**Kick-off: uplink module for the one-unit Ethernet switch**

Customers want to choose or change their fibre uplinks without replacing the switch. We need a plug-in network module with four SFP ports that a technician can swap while the switch runs. Plan for 60,000 a year.

**Ports**
- Four in a row at 14.25 mm pitch, to INF-8074i and SFF-8432: openings 14.0 x 8.95 mm, insertion under 40 N, latch holding 90 N, kick-out force 11.5 to 22 N.
- All take 1 Gb/s transceivers; the second and fourth also take 10 Gb/s. The host's lanes carry 1 Gb/s directly, but are slower than 10 Gb/s.
- 3.3 V and 1.5 W for each transceiver.
- Cables may load a transceiver with 20 N in any direction.

**The bay** (heights from the face's lower edge)
- Floor at 2 mm, roof at 40.6 mm. Side walls are 73.2 mm apart up to 19 mm high, and 62 mm apart above.
- Two M3 nuts, 70.6 mm apart at 31.3 mm high, start at the chassis face. They may lie 0.3 mm out of place and are tightened to 1 Nm.
- The backplane takes a receptacle with 16 x 9 signals and two power bays. Its board seat is at 7.8 mm, its nose 184 mm behind the chassis face. The pin-out will follow.

**Limits**
- Face within one rack unit (44.45 mm) and 90 mm wide.
- Mass under 300 g.
- Under 12 W from the host's 12 V.
- Host fans draw at least 0.6 l/s from front to rear; the air may warm by 15 K.
- Emissions to EN 55032 class A, with the module earthed to the bay.
- Dry equipment rooms.

**Service**
- One screwdriver, no loose parts, and something to pull on.
- A status light for each port, seen from the front.

The designer's answer:

## What the bay and the cables ask

Heights count from the face's lower edge, depths from the face.

- **Clamping.** 1 Nm on an M3 screw gives about 1 / (0.2 x 0.003) = 1,670 N. That must go into metal, not into a plastic face.
- **Pulling.** A latched transceiver may be pulled with 90 N, and a cable may push it 20 N any way. Neither load should reach the solder joints.
- **Heat.** I expect 9 W: 6 W in transceivers, 2.4 W in the 10 Gb/s chip, the rest in conversion and logic. At 0.6 l/s the air warms by 9 / (1.2 x 1005 x 0.0006) = 12.4 K.
- **Shielding.** The face has a port opening, air holes and a gap to the bay all round. Each needs metal across it.

## Choices that set the layout

| Question | Chosen | Alternative | Why it loses |
|---|---|---|---|
| Carrier | Open steel tray with a two-armed top frame | Closed lid | A 61 x 142 x 1 mm lid weighs 68 g, the arms it replaces about 16 g. The extra 52 g is more than the 50 g left under the mass limit |
| | | Board alone | The nuts lie 23.5 mm above the board, so it needs a metal front anyway |
| Ports | One cage with shared walls | Four single cages | Two 0.25 mm walls between 14.0 mm openings need 14.5 mm pitch; we have 14.25 |
| Earthing to the bay | Clip-on foil springs | Leaves cut from the 1 mm sheet | An 8 mm leaf pressed 0.7 mm sees 3 x 210,000 x 1 x 0.7 / (2 x 8²) = 3,400 MPa |
| Fixing | Spring-ejected captive screws | Loose M3 screws | They can fall into a running switch and leave nothing to pull |

## A steel front that takes the loads

The tray is one piece: a floor under the board and a front wall up to 39 mm. Ears beside the wall lie over the host's nuts. The frame is screwed behind the wall. Its arms run back along the top and come down on legs to the two rear board screws. Bent tips on the arms and lips on the tray lead the card into the bay.

The captive screws are bought units, flared into the wall. They float 0.35 mm all round and travel 4.2 mm, from 0.2 mm inside the wall to 4.0 mm beyond it. The head seats on the ferrule's end. Inside its chamfer that ring measures 10.5 mm², so it carries 1,670 / 10.5 = 159 MPa. Undone, the heads spring out to 12.5 mm before the face and serve as grips.

The plastic bezel only covers the wall, so it can snap on. A thin aluminium overlay hides its hooks and the frame's screw heads.

## Holding a transceiver and letting it go

The cage stands on 28 press-fit pins; a 90 N pull gives each about 3.2 N on average. From there the load passes through the board and four screws to the tray.

Each port has a latch tongue in the cage's floor, with a triangular hole for the transceiver's post. Beside the hole 1.7 x 0.25 mm of metal is left: 90 / 0.425 = 212 MPa of plain tension. The tongue's 0.45 mm rise adds bending, so a pull test must confirm it. The board and wall are notched below the tongues.

A kick-out spring behind the sockets has a pair of wings for each port. They reach over the socket and are pressed 0.95 mm by a latched transceiver. I estimate 12 N, close to the lower limit of 11.5 N.

The socket's slot is centred 3.25 mm over the board, because the cage's floor lies at 0.5 mm and a transceiver's card 2.75 mm above that.

## Closing the gaps for radio waves

**Round the cage.** Its mouth rests on the sill of the wall's window at both ends, with 0.2 mm of play upward and to each side. Downward cable loads therefore go into steel; upward and sideways ones reach the press-fit pins first. Between the ends the edge steps back 0.6 mm for foil fingers. The lower row has breaks where the tongues move.

**Round the module.** Four springs on top and one on each side stand 2.3 mm proud. The bay leaves 1.6 mm, so each is pressed 0.7 mm. Up to 7.5 mm stays open between the top springs, where the bezel's hooks pass, and the floor and the upper sides have no springs.

**Air holes.** There are 34 holes of 3 mm, with webs of 1 mm or more. Behind the bezel's slots about 275 mm² stays open, so 0.6 l/s enters at 2.2 m/s and passes over the cage.

## The circuit

Ports 1 and 3 run straight to the host. Ports 2 and 4 pass through a two-channel 10 Gb/s chip. Converters on the eight-layer board make the lower voltages from 12 V. Each port's status lamp sits under the board, and a clear guide turns its light to the face.

## Pieces and how they are made

At 60,000 a year dies and moulds are worth having for every formed piece.

| Piece | Material | Process | What it asks of the shape |
|---|---|---|---|
| Tray, frame | Galvanised steel DX51D, 1 mm | Progressive die | 0.8 mm inside radii, 1 mm webs in the grid |
| Cage cover, floor | Phosphor bronze, 0.25 mm, nickel | Progressive die, plated after welding | Pins in the sheet's plane; 0.3 mm gaps round lanced tabs |
| Cage dividers | The same | Blanked; tabs coined at assembly | Flat |
| Finger springs | Phosphor bronze, 0.08 mm, nickel | Progressive die, laser-welded | A flat weld band |
| Bay springs; kick spring | Stainless 301, 0.08; 0.2 mm | Progressive die | Radii of four thicknesses |
| Bezel | PC-ABS V0 | Injection mould | 1 degree draft; windows for the steel that forms the hooks' catches |
| Light guides | Clear PC | Injection mould | Gate at a lug, away from the optical faces |
| Overlay | Aluminium 1050, 0.3 mm | Blanked, anodised | No thin webs |
| Board | FR4, 1.6 mm | Multilayer, reflow and press-fit | Room for tongues, cheeks and pins |

Bought: sockets, backplane receptacle, captive screws, standoffs, screws and electronic parts.

## Assembly from the cage outwards

1. Weld the fingers to the cage's cover and floor, then plate them.
2. Stand the dividers in the floor, lay in the kick spring, snap the cover on and coin the tabs.
3. Solder the sockets and chips, press in the receptacle, then press the cage over the sockets.
4. Fit standoffs, captive screws and side springs to the tray.
5. Lower the card behind its place and slide it 6 mm forward, so that the cage enters the window.
6. Fit the frame, its two screws and the four board screws.
7. Clip on the top springs. Snap on the bezel with its light guides, and glue on the overlay.

## Check against the brief

| Target | Verdict |
|---|---|
| Four openings 14.0 x 8.95 mm, pitch 14.25 | Met |
| 1 and 10 Gb/s | To be tested |
| 3.3 V, 1.5 W a port | To be tested |
| Insertion under 40 N | To be tested; estimate 18 N plus the kick spring |
| Latch holds 90 N | To be tested; 212 MPa in the tongue |
| Kick-out 11.5 to 22 N | To be tested; estimate 12 N |
| Cable load 20 N | To be tested |
| Bay and receptacle | Met: board 72 mm wide in 73.2 mm, frame 61 mm in 62 mm, sheet metal from 2.2 to 39 mm high between 2 and 40.6 mm, board seat at 7.8 mm, nose 184 mm behind the chassis face |
| Nuts 0.3 mm out of place | To be tested: the screws float 0.35 mm, which leaves 0.05 mm for scatter in our own wall. Its holes must be toleranced to that, or the screws need more float |
| 1 Nm on the screws | Ferrule met: 159 MPa, or 180 MPa with the screw fully off-centre, under the 205 MPa or so at which 304 yields. Screw not shown: tightening adds twist to the 1,670 / 5.03 = 332 MPa in its thread, and its strength class must be fixed with the supplier |
| Face within 90 x 44.45 mm | Met, 80 x 42.5 mm |
| Under 300 g | To be weighed; estimate 250 g |
| Under 12 W | To be tested; estimate 9 W |
| Air warms under 15 K | 12.4 K on average; hot spots to be tested |
| EN 55032 class A | To be tested |
| Dry equipment rooms | Met: the sheet metal is galvanised, nickel-plated, anodised or stainless |
| Swap while the switch runs | To be tested, once the pin-out is known; inrush current and the order in which contacts mate must be worked out first |
| One screwdriver, no loose parts, a grip | Met, but pulling the receptacle free by the screw heads is to be tested |
| Status light for each port | To be tested for brightness |
| 60,000 a year | Not shown: dies and moulds suit it, but one shift of 2,000 hours a year must build 30 an hour, and assembly has yet to be timed |

Weak spots that stay open:

- The kick spring has only 0.5 N in hand at its lower limit, so its forming needs tuning on first parts.
- The finger row is broken at the tongues, and the bay springs leave gaps. Emissions are the main risk: if a first scan exceeds class A, contacts to the bay must be added along the floor and upper sides.
- The rear board screws also pass through the frame's feet, which leaves 2.4 mm of thread in the standoffs. That is the height of a standard M3 nut; the tightening torque is still to be set.
- The 10 Gb/s chip's core shares the 1.8 V rail. Its ball map and the host's pin-out are provisional. The rail must be checked against the chip's data sheet, and both maps confirmed, before the board is released.
- Nothing is sealed against dust or water.

design.py (build123d, millimetres) builds the pieces and their assembly, and ends with product, the parts list, where each made piece names the folder of its shop programs. Its other words: bodies: what moves as one, the first standing still; joins: how the copies of a body hold; joints: a tree, each at 0 in the pose drawn; flexible: thin and springy; stops: copies that meet at the end of a range; springs: their two ends; order: each copy with the way it comes from, and how far; show: about six seconds of the product at work; stands: false if it is held, hung or bolted down; mounted: what a wall, door or bench holds; set: formed after fitting; hosted: borne by the machine named in part_of; part_of: the larger machine; limbs: a latch, tab or flap that bends as part of its piece; yearly: how many are made in a year; spec: the ratings, loads, sizes and flows of such a product; turn: leaves its place by turning; tools: tool points with their payload.

FILE: design.py
"""Four-port SFP/SFP+ uplink module. The face lies at y = 0; the card runs back along +y."""
from math import cos, radians, sin

from build123d import *


# Ports: SFP cage of INF-8074i / SFF-8432. Heights count from the top of the board.
PITCH, PORT_H, PORT_L = 14.25, 8.95, 48.8
PORT_X = [(k - 1.5) * PITCH for k in range(4)]
DIVIDER_X = [-PITCH, 0, PITCH]
CAGE_T, CAGE_R, CAGE_X, LANCE_GAP = 0.25, 0.5, 2 * PITCH, 0.3
PORT_Z, FLOOR_L = 0.5, 36.5
ROOF_Z = PORT_Z + PORT_H
ROOF_HOLE, ROOF_DX, ROOF_Y, ROOF_STEP = 1.5, 4, 43.5, 9
KEY_W, KEY_Y, COIN_W, COIN_H = 2, (1.6, 11.6, 26.6, 41.6), 0.6, 0.125  # divider tabs, coined over the roof
SIDE_TAB_Y, SIDE_TAB_Z = (23.5, 32.5, 41.5), 6.3
CLASP_Y, CLASP_W, CLASP_H, BARB_Z = (16.6, 26.6), 7, 4, 1.7
FLOOR_KEY_Y = (KEY_Y[0], *CLASP_Y)  # divider tabs, coined under the floor
PIN_Y, REAR_PIN_DX = (11.6, 21.6, 31.6, 41.6), 4.8
PIN_W, PIN_L, PIN_HOLE = 1.24, 3.05, 1.05
KICK_T, KICK_Y, KICK_X, KICK_BAND = 0.2, 46.3, (0.7, 4, 6.3), 1.2  # kick-out spring: its tips' depth; root, knee and tip of a wing
TONGUE_W, TONGUE_ROOT_W, TONGUE_GAP = 5.1, 6.5, 0.3
TONGUE_ROOT, TONGUE_KNEE, TONGUE_RISE, TONGUE_SWING = 11.5, 9.2, 0.45, 7.5  # behind the lip
CATCH_Y, CATCH_W, CATCH_L = 2.25, 3.4, 3.6  # takes the 2.65 x 2.6 latch post of SFF-8432
SOCKET_W, SOCKET_L, SOCKET_H, SOCKET_Y = 11.2, 9.2, 5.4, 38.4  # SFF-8071
CARD_Z = 2.75  # middle of a transceiver's card over its underside, which rests on the cage's floor, INF-8074i
SLOT_Z = PORT_Z + CARD_Z
PEG_DX, PEG_Y, PEG_HOLE = 4.8, 42.5, 1.55
FOIL_T, FOIL_R, TOP_FINGERS = 0.08, 0.3, 14
FINGER_PITCH, FINGER_SLIT, FINGER_BAND, FINGER_L, FINGER_NOSE = PITCH / 4, 0.8, 1.3, 6.2, 2.6
FINGER_KNEE, KNEE_FREE, KNEE_FITTED = 3.2, 0.2, 0.13  # short fingers: the knee's place, and its heights over the cage
FINGER_PRESS, CAGE_GAP, CAGE_PLAY = 0.45, 0.6, 0.2  # in the wall's window: gap at the fingers, play at the corners

# Tray and frame
T, R = 1, 0.8
WALL_Y, TOP_Z, TRAY_Z = 2.5, 39, 2.2
TRAY_X, TRAY_L, EAR_X, EAR_Z = 35, 175.5, 38.8, 19.5
LIP_L, LIP_ANGLE, LIP_X = 6, 22, 24.5
CHEEK_Z, CHEEK_H = 11.2, 13
VENT, VENT_PITCH, VENT_ROWS = 3, 4, ((31.7, 10), (27.5, 10), (22.5, 14))
ARM_X, ARM_L, ARM_H, ARM_ROOT = 30.5, 158, 7, (24.5, 34.5)
TIP_L, TIP_ANGLE, TIP_Z, LEG_W = 7, 45, 24.5, 8
TIE_X, TIE_Z, COLLAR_H = 25, 31.5, 1.1
CLIP_X, CLIP_W, CLIP_L, CLIP_SLOT = (-23.7, -6.2, 6.2, 23.7), 10, 8, 4.5
CLIP_SLOT_W, CLIP_CROWN = 1.5, 4.3
CLIP_T, CLIP_R, CLIP_HOOK, CLIP_FOOT, CLIP_GRIP = 0.08, 0.32, 0.7, 2.5, 0.05

# Board
M3, M3_CLEAR, WASHER_T, SCREW_L = 3, 3.2, 0.5, 6
STANDOFF_D, STANDOFF_L = 4.2, 4
BOARD_X, BOARD_T, BOARD_FRONT, BOARD_REAR = 36, 1.6, 7.5, 175
BOARD_Z = TRAY_Z + STANDOFF_L
DECK = BOARD_Z + BOARD_T
FOOT_X, FOOT_Y, FOOT_HOLE = 24.5, 150, 3.7
FRONT_SCREWS = [(-25, 70), (25, 70)]
REAR_SCREWS = [(-FOOT_X, FOOT_Y), (FOOT_X, FOOT_Y)]
TOOL_HOLES, TOOL_D = [(-24, 80), (24, 80), (-24, 139)], 3

PLUG_X, PLUG_H, PLUG_BACK, PLUG_NOSE, PLUG_DROP = 23.4, 15, 16, 12.5, 2
WAFERS, WAFER_PITCH, WAFER_L, WAYS = 16, 1.85, 11, 9
WAFER_X = [(k - (WAFERS - 1) / 2) * WAFER_PITCH for k in range(WAFERS)]
TAIL_Y, TAIL_HOLE = [-14.5 + 1.4 * k for k in range(WAYS)], 0.5
BLADE_X, BLADE_TAIL_Y, BLADE_HOLE = 19.2, (-13, -10, -7, -4), 0.8

# Bezel
FACE_W, FACE_H, FACE_T, FACE_R, RIM, OVERLAY_T, DRAFT = 80, 42.5, 3.5, 2, 1, 0.3, 1
WINDOW_W, WINDOW_H, NOTCH_W, NOTCH_Z = 59.2, 11, 6.8, 6.2
WINDOW_Z = DECK + PORT_Z + PORT_H / 2
HOOK_X, HOOK_W, HOOK_T, HOOK_BARB, HOOK_Y, HOOK_L = 15, 3.6, 0.95, 0.5, 8, 2.6
HOOK_CATCH, HOOK_RAMP = HOOK_Y + 0.1, 0.2  # the sloping catch has room behind its window's edge
LED_X = [x - 5.1 for x in PORT_X]
LOW_HOOK_X = [LED_X[0] + PITCH / 2, LED_X[3] + PITCH / 2]
GUIDE_W, GUIDE_H, GUIDE_Z = 3, 2, TRAY_Z + 0.4
GUIDE_LUG, GUIDE_RISE, LED_Y = 1, 0.3, 8.7
GATE_ROOM = 0.6  # beside a guide's lugs, for the stub of its gate

# Captive panel screws, M3 x 0.5 into the host: bought flare-in units. Their z points out of the face.
CAPTIVE_X, CAPTIVE_Z, TRAVEL = 35.3, 31.3, 4.2
FERRULE_D, FERRULE_H, CUP_D, HEAD_D, HEAD_H, STEM_D = 6.4, 5.5, 4.5, 6.4, 2.8, 2.7
SHANK_D, FLARE_D, FLOAT, LEDGE_Z, LIP_T, THREAD_L = 4.75, 5.4, 0.35, 3.4, 0.5, 5
HEAD_Z, POINT_Z = FERRULE_H + TRAVEL, 0.2 - WALL_Y - T
COIL_D, COIL_WIRE, COIL_TURNS, COIL_L = 4, 0.25, 6, HEAD_Z - LEDGE_Z

LOW = (Align.CENTER, Align.MIN)
STAND = (Align.CENTER, Align.CENTER, Align.MIN)
AFT = (Align.CENTER, Align.MIN, Align.MIN)


def front(y):
    """Sketch plane for (x, z) at depth y; it faces the viewer."""
    return Plane.XZ.offset(-y)


def bent(points, t, radius):
    """Section of a sheet whose middle runs through the points; one inside radius, or one a corner."""
    radii = radius if isinstance(radius, tuple) else (radius,) * (len(points) - 2)
    normals = [(Vector(b) - Vector(a)).normalized().rotate(Axis.Z, 90) for a, b in zip(points, points[1:])]
    corners = list(zip(normals, normals[1:]))
    mitres = [normals[0], *[(a + b) / (1 + a.dot(b)) for a, b in corners], normals[-1]]
    skins = {side: [Vector(p) + m * side * t / 2 for p, m in zip(points, mitres)] for side in (-1, 1)}
    with BuildSketch() as section:
        with BuildLine():
            Polyline(*skins[-1], *reversed(skins[1]), close=True)
        make_face()
        for side, skin in skins.items():
            for corner, r, (a, b) in zip(skin[1:], radii, corners):
                fillet(section.vertices().sort_by_distance(corner)[0], r if side * a.cross(b).Z > 0 else r + t)
    return section.sketch


def strip(points, t, radius, width):
    """A bent section in (y, z), drawn out evenly along x."""
    with BuildPart() as p:
        with BuildSketch(Plane.YZ):
            add(bent(points, t, radius))
        extrude(amount=width / 2, both=True)
    return p.part


def lean(start, length, angle):
    return start[0] + length * cos(radians(angle)), start[1] + length * sin(radians(angle))


def port_window(width, height):
    """Opening round the cage, with a notch under each latch tongue."""
    with BuildSketch() as s:
        with Locations((0, WINDOW_Z)):
            RectangleRounded(width, height, 0.5)
        with Locations(*[(x, NOTCH_Z) for x in PORT_X]):
            RectangleRounded(NOTCH_W, 3, 0.5, align=LOW)
    return s.sketch


def cage_window():
    """The cage's mouth rests on the sill at its two ends, and is boxed in at the corners; between them the edge steps back for the fingers."""
    w, h = 2 * CAGE_X + CAGE_T, PORT_H + 2 * CAGE_T
    with BuildSketch() as s:
        add(port_window(TOP_FINGERS * FINGER_PITCH + 1, h + 2 * CAGE_GAP))
        with Locations((0, WINDOW_Z)):
            RectangleRounded(w + 2 * CAGE_GAP, 2 * FINGER_PITCH, 0.3)
        with Locations((0, WINDOW_Z - h / 2)):
            RectangleRounded(w + 2 * CAGE_PLAY, h + CAGE_PLAY, CAGE_PLAY, align=LOW)
    return s.sketch


def make_tray():
    wall, floor, flat = WALL_Y + T / 2, TRAY_Z + T / 2, WALL_Y + T + R
    wall_x, cheek_end = TRAY_X - T - R, WALL_Y + CLIP_SLOT + CLIP_L
    with BuildPart() as p:
        add(strip([(wall, TOP_Z), (wall, floor), (TRAY_L - 1, floor)], T, R, 2 * (wall_x - T)))
        with BuildSketch(Plane.XY.offset(TRAY_Z)):
            with Locations((0, flat + 2)):
                RectangleRounded(2 * TRAY_X, TRAY_L - flat - 3, 1, align=LOW)
        extrude(amount=T)
        with BuildSketch(front(WALL_Y + T)):  # ears
            with Locations((0, EAR_Z)):
                RectangleRounded(2 * EAR_X, TOP_Z - EAR_Z, 1.5, align=LOW)
        extrude(amount=T)
        with BuildSketch(Plane.XY.offset(CHEEK_Z)):  # cheeks for the side springs
            x = TRAY_X - T / 2
            add(bent([(-x, cheek_end), (-x, wall), (x, wall), (x, cheek_end)], T, R))
        extrude(amount=CHEEK_H / 2, both=True)
        lip_w = TRAY_X - 2.5 - LIP_X
        with Locations((LIP_X + lip_w / 2, 0), (-LIP_X - lip_w / 2, 0)):  # lead-in lips
            add(strip([(TRAY_L - 2, floor), (TRAY_L, floor), lean((TRAY_L, floor), LIP_L, LIP_ANGLE)], T, R, lip_w))
        with BuildSketch(front(WALL_Y + T)):
            add(cage_window())
            for z, count in VENT_ROWS:
                with Locations((0, z)), GridLocations(VENT_PITCH, 0, count, 1):
                    RectangleRounded(VENT, VENT, 0.5)
            with Locations((0, TIE_Z)), GridLocations(2 * TIE_X, 0, 2, 1):
                Circle(M3_CLEAR / 2)
            with Locations((0, TOP_Z)), GridLocations(2 * HOOK_X, 0, 2, 1):
                RectangleRounded(HOOK_W + 0.4, 6, 0.5)
        extrude(amount=T, mode=Mode.SUBTRACT)
        with Locations(front(WALL_Y + T).reverse()), Locations((CAPTIVE_X, -CAPTIVE_Z), (-CAPTIVE_X, -CAPTIVE_Z)):
            CounterSinkHole(SHANK_D / 2, FLARE_D / 2, T, 90)
        with BuildSketch(Plane.XY.offset(TRAY_Z)):  # ways through the bend for light guides and hooks
            with Locations(*[(x, 0) for x in LED_X]):
                RectangleRounded(GUIDE_W + 0.6, LED_Y + GUIDE_H / 2 + 0.3, 0.5, align=LOW)
            with Locations(*[(x, 0) for x in LOW_HOOK_X]):
                RectangleRounded(HOOK_W + 0.4, flat + 0.5, 0.4, align=LOW)
                with Locations((0, HOOK_Y)):
                    RectangleRounded(HOOK_W + 0.4, HOOK_L + 0.4, 0.2, align=LOW)
            with Locations(*FRONT_SCREWS, *REAR_SCREWS):
                Circle(STANDOFF_D / 2)
        extrude(amount=GUIDE_Z - TRAY_Z + GUIDE_H + GUIDE_RISE + 0.3, mode=Mode.SUBTRACT)
        with Locations((0, WALL_Y + CLIP_SLOT - CLIP_SLOT_W / 2, CHEEK_Z)), GridLocations(2 * TRAY_X, 0, 2, 1):
            Box(2 * T, CLIP_SLOT_W, CLIP_W + 0.4, mode=Mode.SUBTRACT)
    return p.part


def make_frame():
    """Bridge and two arms, folded from a header that is screwed behind the tray's wall."""
    y0 = WALL_Y + T
    wall, flat, bridge_end = y0 + T / 2, y0 + T + R, y0 + CLIP_SLOT + CLIP_L
    x, arm_z, (root_low, root_high) = ARM_X - T / 2, TOP_Z - ARM_H, ARM_ROOT
    leg_front, leg_rear, knee = FOOT_Y - LEG_W / 2, FOOT_Y + LEG_W / 2, DECK + T + R
    upper = [(leg_rear, knee), (leg_rear, TIP_Z), (ARM_L - 2, TIP_Z), (ARM_L - 2, TOP_Z), (bridge_end + 2.5, TOP_Z),
             (bridge_end + 1, TOP_Z - T - 0.2), (flat + 3, TOP_Z - T - 0.2), (flat + 2, root_high), (flat, root_high), (flat, root_low)]
    lower = {-1: [(14, root_low), (52, arm_z), (135.5, arm_z), (135.5, 21.3), (leg_front, 21.3), (leg_front, knee)],
             1: [(8, root_low), (22, arm_z - 0.5), (52, arm_z), (141, arm_z), (leg_front, arm_z - 5), (leg_front, knee)]}
    with BuildPart() as p:
        add(strip([(wall, root_high + T), (wall, TOP_Z - T / 2), (bridge_end, TOP_Z - T / 2)], T, R, 2 * ARM_X))
        with BuildSketch(Plane.XY.offset(root_low)):
            add(bent([(-x, flat + 1), (-x, wall), (x, wall), (x, flat + 1)], T, R))
        extrude(amount=root_high - root_low)
        with Locations((0, y0, root_high)):
            Box(2 * (ARM_X - 2 * T - R), T, T, align=AFT)
        for side in (-1, 1):
            with BuildSketch(Plane.YZ.offset(side * x)) as arm:
                Polygon(*upper, *lower[side], align=None)
                fillet([v for v in arm.vertices() if flat + 1 < v.X < ARM_L - 3 and v.Y > knee + 1], 0.6)
            extrude(amount=T / 2, both=True)
            with BuildSketch(Plane.XY.offset(TIP_Z)):  # lead-in tip
                add(bent([(side * x, ARM_L - 2), (side * x, ARM_L), lean((side * x, ARM_L), TIP_L, 90 + side * TIP_ANGLE)], T, R))
            extrude(amount=TOP_Z - TIP_Z)
            with BuildSketch(front(FOOT_Y)):  # foot
                add(bent([(side * x, knee + 1), (side * x, DECK + T / 2), (side * FOOT_X, DECK + T / 2)], T, R))
            extrude(amount=LEG_W / 2, both=True)
        fillet(p.edges().filter_by(lambda e: abs(e.length - T) < 0.01 and e.center().Y > ARM_L + 3), 1.2)
        with Locations(*[(x, y, DECK) for x, y in REAR_SCREWS]):
            Cylinder(LEG_W / 2, T, align=STAND)
            Cylinder(FOOT_HOLE / 2, T, align=STAND, mode=Mode.SUBTRACT)
        with Locations(front(y0 + T + COLLAR_H)), Locations((0, TIE_Z)), GridLocations(2 * TIE_X, 0, 2, 1):
            Cylinder((M3 + T) / 2, COLLAR_H, align=STAND)
            Cylinder(M3 / 2, COLLAR_H + T, align=STAND, mode=Mode.SUBTRACT)
        with BuildSketch(front(y0 + T)):  # the header stays clear of the vents
            z, count = VENT_ROWS[0]
            RectangleRounded(count * VENT_PITCH, z + VENT / 2 + 0.2, 1, align=LOW)
        extrude(amount=T, mode=Mode.SUBTRACT)
        with BuildSketch(Plane.XY.offset(TOP_Z)):
            with Locations(*[(x, y0 + CLIP_SLOT - CLIP_SLOT_W / 2) for x in CLIP_X]):
                Rectangle(CLIP_W + 0.4, CLIP_SLOT_W)
            with GridLocations(2 * HOOK_X, 0, 2, 1):
                RectangleRounded(HOOK_W + 0.4, flat + 0.5, 0.4, align=LOW)
                with Locations((0, HOOK_Y)):
                    RectangleRounded(HOOK_W + 0.4, HOOK_L + 0.4, 0.2, align=LOW)
        extrude(amount=-3, mode=Mode.SUBTRACT)
    return p.part


def make_bay_spring():
    """Two arched leaves. Their 45 degree flanks bear on the edges of a land of the sheet, y = 0 to CLIP_L, and both ends hook under it."""
    out, under, rise = CLIP_R + 1.5 * CLIP_T, CLIP_GRIP - T - CLIP_T / 2, CLIP_T * cos(radians(45))
    with BuildPart() as p:
        add(strip([(CLIP_HOOK, under), (-out, under), (-out, rise - out), (CLIP_L / 2, rise + CLIP_L / 2), (CLIP_L + out, rise - out),
                   (CLIP_L + out, under), (CLIP_L - CLIP_FOOT, under)], CLIP_T, (CLIP_R, CLIP_R, CLIP_CROWN, CLIP_R, CLIP_R), CLIP_W))
        with Locations((0, -1, -T / 2)):
            Box(0.4, CLIP_L + 2, CLIP_L, align=AFT, mode=Mode.SUBTRACT)
            Box(0.4, 4, 2 * T, mode=Mode.SUBTRACT)
    return p.part


def press_pin():
    """Eye-of-the-needle pin, hanging from the board's top face."""
    with BuildSketch() as s:
        with BuildLine():
            Polyline((0, 0.5), (0.4, 0.5), (0.4, -0.1), (PIN_W / 2, -0.6), (PIN_W / 2, -1.4), (0.2, -PIN_L), (0, -PIN_L))
            mirror(about=Plane.YZ)
        make_face()
        with Locations((0, -1.05)):
            SlotOverall(1.5, 0.55, rotation=90, mode=Mode.SUBTRACT)
    return s.sketch


def lances(roots, width, length, angle):
    """Cuts tabs free in the cage's walls; each runs along its root plane's y and leans toward its z."""
    with Locations(*roots):
        Box(width + 2 * LANCE_GAP, length + 2 * LANCE_GAP, CAGE_T, align=(Align.CENTER, Align.MIN, Align.CENTER), mode=Mode.SUBTRACT)
        add(strip([(-0.2, 0), (LANCE_GAP, 0), lean((LANCE_GAP, 0), length, angle)], CAGE_T, CAGE_R, width))


def make_cage_cover():
    roof, rear, corner = ROOF_Z + CAGE_T / 2, PORT_L + CAGE_T / 2, CAGE_R + CAGE_T / 2
    with BuildPart() as p:
        with BuildSketch(Plane.XZ):
            add(bent([(-CAGE_X, 0), (-CAGE_X, roof), (CAGE_X, roof), (CAGE_X, 0)], CAGE_T, CAGE_R))
        extrude(amount=-(PORT_L - 0.8))
        add(strip([(PORT_L - 2, roof), (rear, roof), (rear, 0)], CAGE_T, 1.5 * CAGE_R, 2 * (CAGE_X - corner - LANCE_GAP)))
        with BuildSketch(Plane.YZ.offset(CAGE_X), Plane.YZ.offset(-CAGE_X)):
            with Locations((PORT_L - 1, 0)):
                Rectangle(1 + CAGE_T, ROOF_Z - 0.8, align=Align.MIN)
            with Locations(*[(y, 0) for y in PIN_Y]):
                add(press_pin())
        extrude(amount=CAGE_T / 2, both=True)
        with BuildSketch(front(rear)):
            Rectangle(2 * CAGE_X - CAGE_T - 0.1, ROOF_Z - 0.8, align=LOW)
            with Locations(*[(x, 0) for x in PORT_X]), GridLocations(2 * REAR_PIN_DX, 0, 2, 1):
                add(press_pin())
        extrude(amount=CAGE_T / 2, both=True)
        Box(3 * CAGE_X, BOARD_FRONT, PORT_Z - CAGE_T, align=AFT, mode=Mode.SUBTRACT)  # at the sill the walls end flush with the floor
        with Locations(*[(0, y, 0) for y in CLASP_Y]):  # room for the floor's clasps
            Box(3 * CAGE_X, CLASP_W + 0.4, PORT_Z + CAGE_R, align=STAND, mode=Mode.SUBTRACT)
        lances([Plane((s * CAGE_X, y, BARB_Z), (0, s, 0), (s, 0, 0)) for s in (-1, 1) for y in CLASP_Y], 3, 1.2, 12)
        lances([Plane((s * CAGE_X, y, SIDE_TAB_Z), (0, s, 0), (s, 0, 0)) for s in (-1, 1) for y in SIDE_TAB_Y], 1.6, 1.6, 15)
        with BuildSketch(Plane.XY.offset(ROOF_Z)):
            with Locations(*[(x, ROOF_Y - 1.5 * ROOF_STEP) for x in PORT_X]):
                with GridLocations(2 * ROOF_DX, ROOF_STEP, 2, 4):
                    Circle(ROOF_HOLE / 2)
                with GridLocations(0, ROOF_STEP, 1, 3):
                    Circle(ROOF_HOLE / 2)
            with Locations(*[(x, y) for x in DIVIDER_X for y in KEY_Y]):
                Rectangle(CAGE_T + 0.1, KEY_W + 0.1)
        extrude(amount=CAGE_T, mode=Mode.SUBTRACT)
    return p.part


def make_cage_divider(coined=True):
    """Its tabs pass through roof and floor, and are coined over them; a notch in its rear edge holds the kick spring to the rear wall."""
    head_w, head_h = (COIN_W, COIN_H) if coined else (CAGE_T, COIN_W * COIN_H / CAGE_T)
    with BuildPart() as p:
        with BuildSketch(Plane.YZ):
            Rectangle(PORT_L, ROOF_Z, align=Align.MIN)
            with Locations((PORT_L, ROOF_Z)):
                Rectangle(0.7, 0.7, align=Align.MAX, mode=Mode.SUBTRACT)
            with Locations((PORT_L - KICK_T, PORT_Z)):
                Rectangle(KICK_T, KICK_BAND + 0.1, align=Align.MIN, mode=Mode.SUBTRACT)
            Rectangle(FLOOR_L + 0.2, PORT_Z, align=Align.MIN, mode=Mode.SUBTRACT)
            with Locations(*[(y, ROOF_Z) for y in KEY_Y], *[(y, PORT_Z - CAGE_T) for y in FLOOR_KEY_Y]):
                Rectangle(KEY_W, CAGE_T, align=LOW)
            with Locations(*[(y, 0) for y in PIN_Y]):
                add(press_pin())
                Rectangle(KEY_W, PORT_Z, align=LOW)
        extrude(amount=CAGE_T / 2, both=True)
        with Locations(*[(0, y, ROOF_Z + CAGE_T) for y in KEY_Y], *[(0, y, PORT_Z - CAGE_T - head_h) for y in FLOOR_KEY_Y]):
            Box(head_w, KEY_W, head_h, align=STAND)
    return p.part

def kick_wings():
    """Two tapered wings on a stem. They reach over the socket, and press a latched transceiver, whose rear is at y = 47.25,
    with 12 N (INF-8074i: 11.5 to 22)"""
    (root, knee, tip), y, low, top = KICK_X, PORT_L - KICK_T / 2, SOCKET_H + 0.2, ROOF_Z - 0.65
    wing = [(root, y), (knee, SOCKET_Y + SOCKET_L + 0.3), (tip, KICK_Y + KICK_T / 2)]
    with BuildPart() as p:
        with BuildSketch():
            add(bent([(-x, y) for x, y in reversed(wing)] + wing, KICK_T, 4 * KICK_T))
        extrude(amount=top)
        with BuildSketch(front(PORT_L)):
            with BuildLine():
                Polyline((0, PORT_Z), (0.5, PORT_Z), (0.5, 2.2), (knee, low), (tip + 0.3, low + 0.9), (tip + 0.3, top - 1.7), (knee, top), (0, top))
                mirror(about=Plane.YZ)
            make_face()
        extrude(amount=PORT_L - KICK_Y + 1, mode=Mode.INTERSECT)
    return p.part


def make_kick_spring():
    """A pair of wings for each port, on a band that lies along the cage's rear wall"""
    with BuildPart() as p:
        with Locations((0, PORT_L - KICK_T, PORT_Z)):
            Box(2 * CAGE_X - CAGE_T - 0.1, KICK_T, KICK_BAND, align=AFT)
        with Locations(*[(x, 0, 0) for x in PORT_X]):
            add(kick_wings())
    return p.part


def tongue():
    """Latch leaf with a down-turned lip; it widens alongside the catch."""
    z = PORT_Z - CAGE_T / 2
    with BuildPart() as p:
        add(strip([(TONGUE_ROOT + 0.5, z), (TONGUE_KNEE, z), (1.5, z + TONGUE_RISE), (0.1, z - 0.1)], CAGE_T, CAGE_R, TONGUE_ROOT_W))
        with BuildSketch():
            with BuildLine():
                Polyline((0, 0), (TONGUE_W / 2, 0), (TONGUE_W / 2, WALL_Y + T), (TONGUE_ROOT_W / 2, CATCH_Y + CATCH_L), (TONGUE_ROOT_W / 2, FLOOR_L), (0, FLOOR_L))
                mirror(about=Plane.YZ)
            make_face()
        extrude(amount=2, mode=Mode.INTERSECT)
    return p.part


def make_cage_floor():
    """Floor with four latch tongues; its clasps snap over the cover's barbs."""
    z, edge, clasp_x = PORT_Z - CAGE_T / 2, CAGE_X - CAGE_T / 2, CAGE_X + CAGE_T
    with BuildPart() as p:
        with BuildSketch(Plane.XY.offset(z)):
            Rectangle(2 * edge, FLOOR_L, align=LOW)
            with Locations(*[(x, y) for x in (-edge, edge) for y in CLASP_Y]):
                Rectangle(1.2, CLASP_W + 2 * LANCE_GAP, mode=Mode.SUBTRACT)
        extrude(amount=CAGE_T / 2, both=True)
        with BuildSketch(*[front(y) for y in CLASP_Y]):
            add(bent([(-clasp_x, CLASP_H), (-clasp_x, z), (clasp_x, z), (clasp_x, CLASP_H)], CAGE_T, CAGE_R))
        extrude(amount=CLASP_W / 2, both=True)
        with Locations(*[(0, y, BARB_Z) for y in CLASP_Y]):
            Box(3 * CAGE_X, 3.4, 1.55, align=STAND, mode=Mode.SUBTRACT)
        with Locations(*[(x, 0, 0) for x in PORT_X]):
            Box(TONGUE_ROOT_W + 2 * TONGUE_GAP, TONGUE_ROOT, 1, align=AFT, mode=Mode.SUBTRACT)
            add(tongue())
        with BuildSketch():
            with Locations(*[(x, CATCH_Y) for x in PORT_X]):
                Polygon((-CATCH_W / 2, 0), (CATCH_W / 2, 0), (CATCH_W / 2, 0.3), (0.2, CATCH_L), (-0.2, CATCH_L), (-CATCH_W / 2, 0.3), align=None)
            with Locations(*[(x, y) for x in DIVIDER_X for y in PIN_Y + FLOOR_KEY_Y if y < FLOOR_L]):
                Rectangle(CAGE_T + 0.1, KEY_W + 0.1)
        extrude(amount=2, mode=Mode.SUBTRACT)
    return p.part


def make_fingers(count, free, knees=()):
    """Shielding fingers between the cage's mouth and the tray's wall. They are formed FINGER_PRESS higher than they sit;
    fitted, their noses slide on the cage and each presses with 0.6 N"""
    z, crest = FOIL_T / 2, FINGER_BAND + FINGER_L
    high, nose = (CAGE_GAP + FINGER_PRESS, 0.6 * CAGE_GAP) if free else (CAGE_GAP, z)
    with BuildPart() as p:
        add(strip([(0, z), (FINGER_BAND, z), *knees, (crest, high), (crest + FINGER_NOSE, nose)], FOIL_T,
                  (FOIL_R,) * (1 + len(knees)) + (2,), count * FINGER_PITCH - FINGER_SLIT))
        with Locations((0, FINGER_BAND - 0.3, 0)), GridLocations(FINGER_PITCH, 0, count - 1, 1):
            Box(FINGER_SLIT, crest + FINGER_NOSE, 2, align=AFT, mode=Mode.SUBTRACT)
    return p.part


def make_long_fingers(free=False):
    return make_fingers(TOP_FINGERS, free)


def make_short_fingers(free=False):
    """They rise gently as far as a knee, so that those under the cage's floor clear the board's edge"""
    return make_fingers(2, free, [(FINGER_KNEE, KNEE_FREE if free else KNEE_FITTED)])


def hook():
    """Snap hook of the bezel; z = 0 is the face of the sheet that it catches in."""
    catch, tip = HOOK_CATCH, HOOK_Y + HOOK_L
    with BuildPart() as p:
        with BuildSketch(Plane.YZ):
            Polygon((WALL_Y, -0.15), (WALL_Y, -0.15 - HOOK_T), (tip, -HOOK_T), (tip, -0.3), (catch + 0.7, HOOK_BARB - 0.02),
                    (catch + HOOK_RAMP, HOOK_BARB), (catch, -0.05), align=None)
        extrude(amount=HOOK_W / 2, both=True)
        with BuildSketch(Plane.XY):
            with Locations((0, WALL_Y)):
                Trapezoid(HOOK_W, tip - WALL_Y, 90 - DRAFT, align=LOW)
        extrude(amount=2, both=True, mode=Mode.INTERSECT)
    return p.part


HOOKS = [Pos(x, 0, TOP_Z - T) for x in (-HOOK_X, HOOK_X)] + [Pos(x, 0, TRAY_Z + T) * Rot(Y=180) for x in LOW_HOOK_X]


def face_outline(inset):
    return Pos(0, FACE_H / 2) * RectangleRounded(FACE_W - 2 * inset, FACE_H - 2 * inset, FACE_R - inset, mode=Mode.PRIVATE)


def make_bezel():
    rear_rim, front_rim = face_outline(RIM), face_outline(RIM - 0.1)
    outline = face_outline(0)
    with BuildPart() as p:
        with BuildSketch(front(FACE_T)):
            add(outline)
        extrude(amount=FACE_T, taper=DRAFT)
        with BuildSketch(front(0)):  # seat of the overlay
            add(front_rim)
        extrude(amount=-OVERLAY_T, mode=Mode.SUBTRACT)
        with BuildSketch(front(FACE_T)):  # seat of the tray's wall
            add(rear_rim)
        extrude(amount=FACE_T - WALL_Y, taper=DRAFT, mode=Mode.SUBTRACT)
        with BuildSketch(front(WALL_Y)):
            add(port_window(WINDOW_W, WINDOW_H))
            for z, count in VENT_ROWS:
                with Locations((0, z)):
                    RectangleRounded(count * VENT_PITCH + 0.4, VENT - 0.3, 0.3)
            with Locations((0, CAPTIVE_Z)), GridLocations(2 * CAPTIVE_X, 0, 2, 1):
                SlotOverall(FERRULE_D + 0.6, FERRULE_D + 0.3)
            with Locations((0, TIE_Z)), GridLocations(2 * TIE_X, 0, 2, 1):  # room for screw heads
                Circle(3.1)
            with Locations(*[(x, GUIDE_Z + GUIDE_H / 2) for x in LED_X]):  # the light guides wedge in the draft
                Rectangle(GUIDE_W, GUIDE_H)
        for opening in list(p.pending_faces):
            extrude(opening, WALL_Y, dir=(0, -1, 0), taper=DRAFT, mode=Mode.SUBTRACT)
        with Locations(*[(x, WALL_Y - GUIDE_LUG, GUIDE_Z - 0.1) for x in LED_X]):
            Box(GUIDE_W + 2 * (GUIDE_LUG + GATE_ROOM), GUIDE_LUG, GUIDE_H + 0.2, align=AFT, mode=Mode.SUBTRACT)
        with Locations(*HOOKS):
            add(hook())
            with Locations((0, OVERLAY_T, -0.15)):  # window for the steel that forms the barb
                Box(HOOK_W, WALL_Y - OVERLAY_T, 1.2, align=AFT, mode=Mode.SUBTRACT)
    return p.part


def make_overlay():
    (z1, short), (z2, _), (z3, long) = VENT_ROWS
    outline = face_outline(RIM + 0.1)
    with BuildPart() as p:
        with BuildSketch(Plane.XZ):
            add(outline)
            add(port_window(WINDOW_W, WINDOW_H), mode=Mode.SUBTRACT)
            with Locations((0, (z1 + z2) / 2)):
                RectangleRounded(short * VENT_PITCH + 2.4, z1 - z2 + VENT, 0.3, mode=Mode.SUBTRACT)
            with Locations((0, z3)):
                RectangleRounded(long * VENT_PITCH + 0.8, VENT, 0.3, mode=Mode.SUBTRACT)
            with Locations((0, CAPTIVE_Z)), GridLocations(2 * CAPTIVE_X + 5, 0, 2, 1):
                SlotCenterToCenter(5, FERRULE_D + 0.6, mode=Mode.SUBTRACT)
            with Locations(*[(x, GUIDE_Z + GUIDE_H / 2) for x in LED_X]):
                RectangleRounded(GUIDE_W + 0.3, GUIDE_H + 0.3, 0.2, mode=Mode.SUBTRACT)
        extrude(amount=-OVERLAY_T)
    return p.part


def make_light_guide():
    """A 45 degree mirror turns the light of an LED under the board toward the face"""
    end = LED_Y + GUIDE_H / 2
    with BuildPart() as p:
        with BuildSketch(Plane.XY.offset(GUIDE_H)):
            Rectangle(GUIDE_W, end, align=LOW)
            with Locations((0, WALL_Y - GUIDE_LUG)):
                Rectangle(GUIDE_W + 2 * GUIDE_LUG, GUIDE_LUG, align=LOW)
        extrude(amount=-GUIDE_H, taper=DRAFT / 2)
        with BuildSketch(Plane.YZ):
            Polygon((end - GUIDE_H, 0), (end, 0), (end, GUIDE_H), align=None)
        extrude(amount=GUIDE_W, both=True, mode=Mode.SUBTRACT)
        with BuildSketch(Plane.XY.offset(GUIDE_H)):
            with Locations((0, LED_Y)):
                Rectangle(GUIDE_W, GUIDE_H)
        extrude(amount=GUIDE_RISE, taper=DRAFT)
    return p.part


def make_ferrule():
    """Its shoulder carries the clamp load to the wall, in which its tail is flared. The screw has FLOAT all round."""
    r, cup, shank, flare, end = FERRULE_D / 2, CUP_D / 2, SHANK_D / 2, (FLARE_D - SHANK_D) / 2, -WALL_Y - T
    lip, bore, floor = STEM_D / 2 + FLOAT, M3 / 2 + FLOAT, LEDGE_Z - 2 * LIP_T - TRAVEL - 0.05
    with BuildPart() as p:
        with BuildSketch(Plane.XZ):
            Polygon((cup, FERRULE_H), (r - 0.3, FERRULE_H), (r, FERRULE_H - 0.3), (r, -WALL_Y), (shank, -WALL_Y), (shank, end + flare),
                    (shank + flare, end), (bore, end), (bore, floor), (cup, floor), (cup, LEDGE_Z - LIP_T), (lip, LEDGE_Z - LIP_T),
                    (lip, LEDGE_Z), (cup, LEDGE_Z), align=None)
        revolve(axis=Axis.Z)
    return p.part


def cross_recess(width, depth):
    """Recess H of ISO 4757, below z = 0: four wings and a core, both tapered."""
    with BuildPart() as p:
        with BuildSketch(Plane.XZ, Plane.YZ):
            Trapezoid(width, depth, 63.5, rotation=180, align=LOW)
        extrude(amount=width / 10, both=True)
        with BuildSketch():
            RegularPolygon(width / 3, 4)
        extrude(amount=-depth, taper=6)
    return p.part


def make_captive_screw():
    """M3 x 0.5, drawn back: its collar rests on the ferrule's lip, and its point lies within the wall."""
    top, r, stem, collar, stop = HEAD_Z + HEAD_H, HEAD_D / 2, STEM_D / 2, CUP_D / 2 - FLOAT, LEDGE_Z - LIP_T
    with BuildPart() as p:
        with BuildSketch(Plane.XZ):
            Polygon((0, POINT_Z), (M3 / 2 - 0.4, POINT_Z), (M3 / 2, POINT_Z + 0.4), (M3 / 2, stop - LIP_T), (collar, stop - LIP_T), (collar, stop),
                    (stem, stop), (stem, HEAD_Z), (r - 0.2, HEAD_Z), (r, HEAD_Z + 0.2), (r, top - 0.4), (r - 0.4, top), (0, top), align=None)
        revolve(axis=Axis.Z)
        with Locations((0, 0, top)):  # cross recess H2 and a slot
            add(cross_recess(4.4, 2.2), mode=Mode.SUBTRACT)
            Box(2 * HEAD_D, 0.8, 2, mode=Mode.SUBTRACT)
    return p.part


def make_screw_spring():
    rise = COIL_L - COIL_WIRE
    with BuildPart() as p:
        with BuildLine():
            coil = Helix(rise / COIL_TURNS, rise, (COIL_D - COIL_WIRE) / 2, center=(0, 0, COIL_WIRE / 2))
        with BuildSketch(Plane(coil @ 0, z_dir=coil % 0)):
            Circle(COIL_WIRE / 2)
        sweep(is_frenet=True)
    return p.part


def make_standoff():
    with BuildPart() as p:
        Cylinder(STANDOFF_D / 2, STANDOFF_L, align=STAND)
        Hole(M3 / 2)
    return p.part


def make_board_screw():
    """Pan head of ISO 7045 on a captive spring washer and plain washer; z = 0 is the seat."""
    with BuildPart() as p:
        with Locations((0, 0, 2 * WASHER_T)):
            Cylinder(2.8, 2.4, align=STAND)
        fillet(p.edges().sort_by(Axis.Z)[-1], 1.3)
        for d, z, length in ((6.2, WASHER_T, WASHER_T), (7, 0, WASHER_T), (M3, 2 * WASHER_T - SCREW_L, SCREW_L)):
            with Locations((0, 0, z)):
                Cylinder(d / 2, length, align=STAND)
        with Locations((0, 0, 2 * WASHER_T + 2.4)):
            add(cross_recess(3, 1.6), mode=Mode.SUBTRACT)
    return p.part


def make_frame_screw():
    """Button head of ISO 7380, M3 x 4."""
    with BuildPart() as p:
        Cylinder(2.85, 1.65, align=STAND)
        fillet(p.edges().sort_by(Axis.Z)[-1], 1.3)
        with BuildSketch(p.faces().sort_by(Axis.Z)[-1]):
            RegularPolygon(1, 6, major_radius=False)
        extrude(amount=-1, mode=Mode.SUBTRACT)
        with Locations((0, 0, -4)):
            Cylinder(M3 / 2, 4, align=STAND)
    return p.part


CAGE_PINS = [(x, y) for x in (-CAGE_X, *DIVIDER_X, CAGE_X) for y in PIN_Y] + \
            [(x + dx, PORT_L + CAGE_T / 2) for x in PORT_X for dx in (-REAR_PIN_DX, REAR_PIN_DX)]
SIGNAL_TAILS = [(x, y) for x in WAFER_X for y in TAIL_Y]
POWER_TAILS = [(x, y) for x in (-BLADE_X, BLADE_X) for y in BLADE_TAIL_Y]


def board_outline():
    with BuildSketch() as s:
        with Locations((0, BOARD_FRONT)):
            Rectangle(2 * BOARD_X, BOARD_REAR - BOARD_FRONT, align=LOW)
        with GridLocations(2 * BOARD_X, 0, 2, 1):  # room for the tray's cheeks
            Rectangle(2 * (BOARD_X - TRAY_X + T + 0.7), WALL_Y + CLIP_SLOT + CLIP_L + 1.5, align=LOW, mode=Mode.SUBTRACT)
        with Locations(*[(x, 0) for x in PORT_X]):  # room for the latch tongues
            Rectangle(TONGUE_ROOT_W + 2 * TONGUE_GAP, TONGUE_ROOT - 1, align=LOW, mode=Mode.SUBTRACT)
        fillet(s.vertices().group_by(Axis.Y)[-1], 2)
        fillet(s.vertices().filter_by_position(Axis.Y, 0, FLOOR_L), 1)
    return s.sketch


def make_board():
    with BuildPart() as p:
        with BuildSketch():
            add(board_outline())
            for d, places in ((M3_CLEAR, FRONT_SCREWS + REAR_SCREWS), (TOOL_D, TOOL_HOLES), (PIN_HOLE, CAGE_PINS),
                              (PEG_HOLE, [(x + dx, PEG_Y) for x in PORT_X for dx in (-PEG_DX, PEG_DX)]),
                              (TAIL_HOLE, [(x, BOARD_REAR + y) for x, y in SIGNAL_TAILS]),
                              (BLADE_HOLE, [(x, BOARD_REAR + y) for x, y in POWER_TAILS])):
                with Locations(*places):
                    Circle(d / 2, mode=Mode.SUBTRACT)
        extrude(amount=BOARD_T)
    return p.part


def make_socket():
    """20-contact SFP+ socket, SFF-8071: card slot 9.4 x 1.3, 6 deep, centred on the transceiver's card."""
    with BuildPart() as p:
        Box(SOCKET_W, SOCKET_L, SOCKET_H, align=AFT)
        with Locations((0, 0, SLOT_Z)):
            Box(9.4, 6, 1.3, align=(Align.CENTER, Align.MIN, Align.CENTER), mode=Mode.SUBTRACT)
        chamfer(p.faces().sort_by(Axis.Y)[0].inner_wires()[0].edges(), 0.4)
        with Locations((0, PEG_Y - SOCKET_Y, -1)), GridLocations(2 * PEG_DX, 0, 2, 1):
            Cylinder(PEG_HOLE / 2 - 0.03, 1, align=STAND)
    return p.part


def make_host_connector():
    """Right-angle press-fit receptacle: 16 wafers of 9 ways between two power bays."""
    block, nose_h = WAFERS * WAFER_PITCH, PLUG_H - 1.2 + PLUG_DROP
    with BuildPart() as p:
        with Locations((0, -PLUG_BACK, 0)):
            Box(2 * PLUG_X, PLUG_BACK + 1, PLUG_H, align=AFT)
            with GridLocations(WAFER_PITCH, 0, WAFERS + 1, 1):  # seams between the wafers
                Box(0.2, 0.4, PLUG_H, align=AFT, mode=Mode.SUBTRACT)
                with Locations((0, 0, PLUG_H - 0.4)):
                    Box(0.2, WAFER_L, 0.4, align=AFT, mode=Mode.SUBTRACT)
            with Locations((0, WAFER_L, PLUG_H - 0.4)):
                Box(block + 0.2, 0.2, 0.4, align=AFT, mode=Mode.SUBTRACT)
            with Locations((0, 0, PLUG_H - 3)), GridLocations(2 * BLADE_X, 0, 2, 1), GridLocations(3.6, 0, 2, 1):
                Box(2.4, 2, 1.6, align=AFT, mode=Mode.SUBTRACT)
            with GridLocations(2 * BLADE_X, 0, 2, 1):  # channels of the power contacts
                Box(2.4, 1.5, PLUG_H - 4, align=AFT, mode=Mode.SUBTRACT)
                with Locations((0, 0, PLUG_H - 6)):
                    Box(5.6, 1.5, 2, align=AFT, mode=Mode.SUBTRACT)
        with Locations((0, 0.2, -PLUG_DROP)):
            Box(2 * PLUG_X, PLUG_NOSE - 0.2, nose_h, align=AFT)
            with Locations((0, 0, -0.9)):  # key ribs
                Box(1.6, PLUG_NOSE - 2.5, PLUG_H + PLUG_DROP + 0.9, align=AFT)
        with Locations((0, PLUG_NOSE - 7.3, -PLUG_DROP)):
            with GridLocations(block + 1.7, 0, 2, 1):
                Box(1.5, 7.3, nose_h, align=AFT, mode=Mode.SUBTRACT)
            with Locations(*[(x, 0, nose_h - 0.5) for x in (-13.4, -6.8, 6.8, 13.4)]):
                Box(3.5, 7.3, 0.5, align=AFT, mode=Mode.SUBTRACT)
        with BuildSketch(front(PLUG_NOSE)):  # power bays
            with Locations((0, nose_h / 2 - PLUG_DROP)), GridLocations(2 * BLADE_X, 0, 2, 1):
                Rectangle(7.2, nose_h - 1.2)
        extrude(amount=7.3, taper=5, mode=Mode.SUBTRACT)
        with Locations(*[(x, PLUG_NOSE, z) for x in (-block / 2, block / 2) for z in (-PLUG_DROP, nose_h - PLUG_DROP)]):
            Box(1.6, 14.6, 1.6, rotation=(0, 45, 0), mode=Mode.SUBTRACT)  # bevelled corners of the signal block
        with BuildSketch(front(PLUG_NOSE)):
            with Locations((0, nose_h / 2 - PLUG_DROP - 0.2)), GridLocations(WAFER_PITCH, 1.6, WAFERS, WAYS):
                Rectangle(0.9, 1)
        extrude(amount=3, mode=Mode.SUBTRACT)
        with BuildSketch():
            for d, places in ((TAIL_HOLE, SIGNAL_TAILS), (BLADE_HOLE, POWER_TAILS)):
                with Locations(*places):
                    Circle(d / 2 + 0.05)  # compliant tails, 0.1 over their holes
        extrude(amount=-BOARD_T)
    return p.part


def make_power_contacts():
    """The four gilt contacts in one bay of the host connector."""
    with BuildPart() as p:
        Box(2.4, 0.5, 11, align=AFT)
        with Locations(*[(0, 0, 0.4 + 3.1 * k) for k in range(4)]):
            Box(2.4, 5.5, 0.9, align=AFT)
    return p.part


CAPTIVES = [Pos(x, 0, CAPTIVE_Z) * Rot(X=90) for x in (-CAPTIVE_X, CAPTIVE_X)]
FINGERS = Pos(Y=WALL_Y + T / 2 + FINGER_BAND + FINGER_L) * Rot(Z=180)  # their crests lie in the wall's window
SCREW_SEATS = [(x, y, DECK) for x, y in FRONT_SCREWS] + [(x, y, DECK + T) for x, y in REAR_SCREWS]

if __name__ == "__main__":
    clip, divider, fingers, guide, socket = make_bay_spring(), make_cage_divider(), make_short_fingers(), make_light_guide(), make_socket()
    ferrule, captive, coil, contacts = make_ferrule(), make_captive_screw(), make_screw_spring(), make_power_contacts()
    standoff, board_screw, button_screw = make_standoff(), make_board_screw(), make_frame_screw()
    assembly = Compound(children=[
        Location() * make_tray(),  # Tray-1
        Location() * make_frame(),  # Frame-1
        Location() * make_bezel(),  # Bezel-1
        Location() * make_overlay(),  # Overlay-1
        *[Pos(x, 0, GUIDE_Z) * guide for x in LED_X],  # Light guide
        *[Pos(x, WALL_Y + T + CLIP_SLOT, TOP_Z) * clip for x in CLIP_X],  # Bay spring
        *[Pos(side * TRAY_X, WALL_Y + CLIP_SLOT, CHEEK_Z) * Rot(Y=side * 90) * clip for side in (-1, 1)],  # Bay spring
        *[place * ferrule for place in CAPTIVES],  # Ferrule
        *[place * Rot(Z=60) * captive for place in CAPTIVES],  # Captive screw
        *[place * Pos(Z=LEDGE_Z) * coil for place in CAPTIVES],  # Screw spring
        *[Pos(x, WALL_Y, TIE_Z) * Rot(X=90) * button_screw for x in (-TIE_X, TIE_X)],  # Frame screw
        *[Pos(x, y, TRAY_Z) * standoff for x, y, _ in SCREW_SEATS],  # Standoff
        *[Pos(seat) * board_screw for seat in SCREW_SEATS],  # Board screw
        Pos(Z=BOARD_Z) * make_board(),  # Board-1
        *[Pos(x, SOCKET_Y, DECK) * socket for x in PORT_X],  # SFP connector
        Pos(0, BOARD_REAR, DECK) * make_host_connector(),  # Host connector-1
        *[Pos(x, BOARD_REAR + PLUG_NOSE - 7.3, DECK + 0.4) * contacts for x in (-BLADE_X, BLADE_X)],  # Power contacts
        Pos(Z=DECK) * make_cage_cover(),  # Cage cover-1
        Pos(Z=DECK) * make_cage_floor(),  # Cage floor-1
        *[Pos(x, 0, DECK) * divider for x in DIVIDER_X],  # Cage divider
        Pos(Z=DECK) * make_kick_spring(),  # Kick spring-1
        Pos(Z=DECK + ROOF_Z + CAGE_T) * FINGERS * make_long_fingers(),  # Long finger spring-1
        *[Pos(side * (CAGE_X + CAGE_T / 2), 0, WINDOW_Z) * Rot(Y=side * 90) * FINGERS * fingers for side in (-1, 1)],  # Short finger spring
        *[Pos(x, 0, DECK + PORT_Z - CAGE_T) * Rot(Y=180) * FINGERS * fingers for x in DIVIDER_X],  # Short finger spring
    ])


def copies(name, count):
    return [f"{name}-{k + 1}" for k in range(count)]


UP, DOWN, FORE, BACK = [0, 0, 1], [0, 0, -1], [0, -1, 0], [0, 1, 0]
HOST = "right-angle press-fit backplane receptacle, 16 x 9 ways and 2 power bays"
CAPTIVE = "captive panel screw M3, flare-in, spring-ejected, travel 4.2, float 0.35"
SPRING_STRIP = {"material": "stainless spring steel 301", "finish": "stainless steel", "flexible": True}
TURNS = 360 * (TRAVEL - 0.2) / 0.5
SIDES = ((1, "left", -CAPTIVE_X), (2, "right", CAPTIVE_X))

product = {
    "name": "Four-port SFP/SFP+ uplink module",
    "yearly": 60000,
    "pieces": {
        "Tray": {"folder": "tray", "material": "galvanised steel DX51D", "finish": "zinc steel"},  # its edges and the frame's are brushed
        "Frame": {"folder": "frame", "material": "galvanised steel DX51D", "finish": "zinc steel",
                  "threads": [{"male": False, "d": M3, "pitch": 0.5, "from": [x, WALL_Y + T, TIE_Z], "to": [x, WALL_Y + 2 * T + COLLAR_H, TIE_Z]} for x in (-TIE_X, TIE_X)]},
        "Bezel": {"folder": "bezel", "material": "PC-ABS V0", "finish": "#55585c plastic"},
        "Overlay": {"folder": "overlay", "material": "aluminium 1050-H14", "finish": "aluminium"},
        "Light guide": {"folder": "light_guide", "material": "PC", "finish": "clear"},
        "Bay spring": {"folder": "bay_spring", **SPRING_STRIP},  # drawn free; the host's bay presses it 0.7
        "Ferrule": {"bought": CAPTIVE, "material": "stainless steel 304", "finish": "stainless steel", "grams": 1.2, "set": True},
        "Captive screw": {"bought": CAPTIVE, "material": "bolt steel 23MnB4", "finish": "nickel", "grams": 1.3, "hosted": True,
                          "threads": [{"male": True, "d": M3, "pitch": 0.5, "from": [0, 0, POINT_Z + THREAD_L], "to": [0, 0, POINT_Z]}]},
        "Screw spring": {"bought": CAPTIVE, "material": "stainless spring steel 301", "finish": "stainless steel", "grams": 0.03},  # 0.3 N drawn back, 1 N home
        "Board": {"folder": "board", "material": "FR4", "finish": "#3f6b45 plastic"},
        "Cage cover": {"folder": "cage_cover", "material": "phosphor bronze", "finish": "nickel"},
        "Cage floor": {"folder": "cage_floor", "material": "phosphor bronze", "finish": "nickel"},
        "Cage divider": {"folder": "cage_divider", "material": "phosphor bronze", "finish": "nickel", "set": True},
        "Kick spring": {"folder": "kick_spring", **SPRING_STRIP},  # drawn free
        "Long finger spring": {"folder": "long_fingers", "material": "phosphor bronze", "finish": "nickel", "flexible": True},
        "Short finger spring": {"folder": "short_fingers", "material": "phosphor bronze", "finish": "nickel", "flexible": True},
        "SFP connector": {"bought": "SFP+ connector SFF-8071, 20 contacts, surface mount", "finish": "black plastic", "material": "LCP", "grams": 0.8},
        "Host connector": {"bought": HOST, "finish": "#4c4e54 plastic", "material": "LCP", "grams": 28},
        "Power contacts": {"bought": HOST, "finish": "gold", "material": "phosphor bronze", "grams": 0.5},
        "Standoff": {"bought": "STANDOFF M3x4"},
        "Board screw": {"bought": "pan head screw M3 x 6, cross recess, with captive spring washer and plain washer", "finish": "zinc steel", "material": "steel", "grams": 0.9,
                        "threads": [{"male": True, "d": M3, "pitch": 0.5, "from": [0, 0, 0], "to": [0, 0, 2 * WASHER_T - SCREW_L]}]},
        "Frame screw": {"bought": "ISO7380 M3x4", "finish": "zinc steel"},  # bought with a thread-locking patch
    },
    "bodies": {"carrier": ["Tray-1"], **{f"{side} screw": [f"Captive screw-{k}"] for k, side, _ in SIDES}},
    "joins": [
        *[[c, "Tray-1", "press"] for c in copies("Standoff", 4)],
        *[[c, "Tray-1", "stake"] for c in copies("Ferrule", 2)],
        *[[c, "Frame-1" if k < 4 else "Tray-1", "snap"] for k, c in enumerate(copies("Bay spring", 6))],
        ["Bezel-1", "Frame-1", "snap"], ["Bezel-1", "Tray-1", "snap"], ["Overlay-1", "Bezel-1", "glue"],
        *[[c, "Board-1", "solder"] for c in copies("SFP connector", 4)],
        *[[c, "Board-1", "press"] for c in ["Host connector-1", "Cage cover-1", *copies("Cage divider", 3)]],
        *[[c, "Bezel-1", "press"] for c in copies("Light guide", 4)],
        ["Cage floor-1", "Cage cover-1", "snap"],
        *[[c, other, "stake"] for c in copies("Cage divider", 3) for other in ("Cage cover-1", "Cage floor-1")],
        ["Long finger spring-1", "Cage cover-1", "weld"],  # laser spot welds
        *[[c, "Cage cover-1" if k < 2 else "Cage floor-1", "weld"] for k, c in enumerate(copies("Short finger spring", 5))],
    ],
    # Each screw slides to the host's nut, then winds into it at 0.5 a turn
    "joints": [{"name": side, "type": "turn-slide", "on": "carrier", "moves": f"{side} screw", "at": [x, 0, CAPTIVE_Z], "axis": BACK, "range": [0, TRAVEL]}
               for _, side, x in SIDES],
    "stops": [{"joint": f"{side}.slide", "at": at, "between": [f"Captive screw-{k}", f"Ferrule-{k}"]} for k, side, _ in SIDES for at in (0, TRAVEL)],
    "springs": [{"copy": f"Screw spring-{k}", "from": ["carrier", [x, -LEDGE_Z, CAPTIVE_Z]], "to": [f"{side} screw", [x, -HEAD_Z, CAPTIVE_Z]]} for k, side, x in SIDES],
    "limbs": [{"name": f"latch {k + 1}", "of": "Cage floor-1", "box": [[x - NOTCH_W / 2, -1, -1], [x + NOTCH_W / 2, TONGUE_ROOT - 0.5, 2]],
               "at": [x, TONGUE_ROOT - 0.5, DECK + PORT_Z - CAGE_T / 2], "axis": [1, 0, 0], "range": [0, TONGUE_SWING]} for k, x in enumerate(PORT_X)],
    "order": [
        {"group": "roof", "steps": [
            {"put": ["Cage cover-1"]},
            {"put": ["Long finger spring-1"], "from": UP, "travel": 5},
            {"put": ["Short finger spring-1"], "from": [-1, 0, 0], "travel": 5},
            {"put": ["Short finger spring-2"], "from": [1, 0, 0], "travel": 5}]},
        {"group": "cage", "steps": [
            {"put": ["Cage floor-1"]},
            {"put": copies("Short finger spring", 5)[2:], "from": DOWN, "travel": 5},
            {"put": copies("Cage divider", 3), "from": UP, "travel": 15},
            {"put": ["Kick spring-1"], "from": BACK, "travel": 10},
            {"put": ["@roof"], "from": UP, "travel": 15}]},
        {"group": "card", "steps": [
            {"put": ["Board-1"]},
            {"put": copies("SFP connector", 4), "from": UP, "travel": 10},
            {"put": ["Host connector-1", *copies("Power contacts", 2)], "from": UP, "travel": 10},
            {"put": ["@cage"], "from": UP, "travel": 15}]},
        {"group": "face", "steps": [{"put": ["Bezel-1"]}, {"put": copies("Light guide", 4), "from": BACK, "travel": 12}]},
        {"put": ["Tray-1"]},
        {"put": copies("Standoff", 4), "from": DOWN, "travel": 6},
        *[{"put": [f"{name}-{k}" for name in ("Ferrule", "Captive screw", "Screw spring")], "from": FORE, "travel": 8} for k, _, _ in SIDES],
        *[{"put": [f"Bay spring-{k}"], "turn": {"at": [side * (TRAY_X - T / 2), WALL_Y + CLIP_SLOT + CLIP_L, 0], "axis": UP, "angle": side * 9},
           "path": [[0, 3, 0], [side * 8, 0, 0]]} for k, side in ((5, -1), (6, 1))],
        {"put": ["@card"], "path": [[0, 6, 0], [0, 0, 45]]},
        {"put": ["Frame-1"], "from": UP, "travel": 40},
        {"put": copies("Frame screw", 2), "from": FORE, "travel": 8},
        {"put": copies("Board screw", 4), "from": UP, "travel": 40},
        {"put": copies("Bay spring", 4), "turn": {"at": [0, WALL_Y + T + CLIP_SLOT + CLIP_L, TOP_Z - T / 2], "axis": [1, 0, 0], "angle": -9},
         "path": [[0, 3, 0], [0, 0, 6]]},  # hooked on at the rear and pressed down, the leaves stretch until their hooks snap through the slots
        {"put": ["@face"], "from": FORE, "travel": 25},
        {"put": ["Overlay-1"], "from": FORE, "travel": 15},
    ],
    "show": [
        {"move": {"left.slide": TRAVEL, "left.turn": TURNS, "right.slide": TRAVEL, "right.turn": TURNS}, "seconds": 2},
        {"move": {f"latch {k + 1}": TONGUE_SWING for k in range(4)}, "seconds": 0.6},
        {"move": {f"latch {k + 1}": 0 for k in range(4)}, "seconds": 0.4},
        {"light": True, "seconds": 1.5},
        {"move": {"left.slide": 0, "left.turn": 0, "right.slide": 0, "right.turn": 0}, "seconds": 1.5},
    ],
    "stands": False, "mounted": ["Tray-1"], "part_of": "Ethernet switch",
    "spec": {
        "mates": [["Cage cover-1", "SFP cage"]],
        "swap": {"pull": FORE, "grip": "Captive screw-1", "release": "left", "tools": True, "undo": copies("Captive screw", 2)},  # both screws free it and are gripped
        "air": {"in": FORE, "watts": 9, "rise": 15},
        "volts": 12, "watts": 9,
    },
}
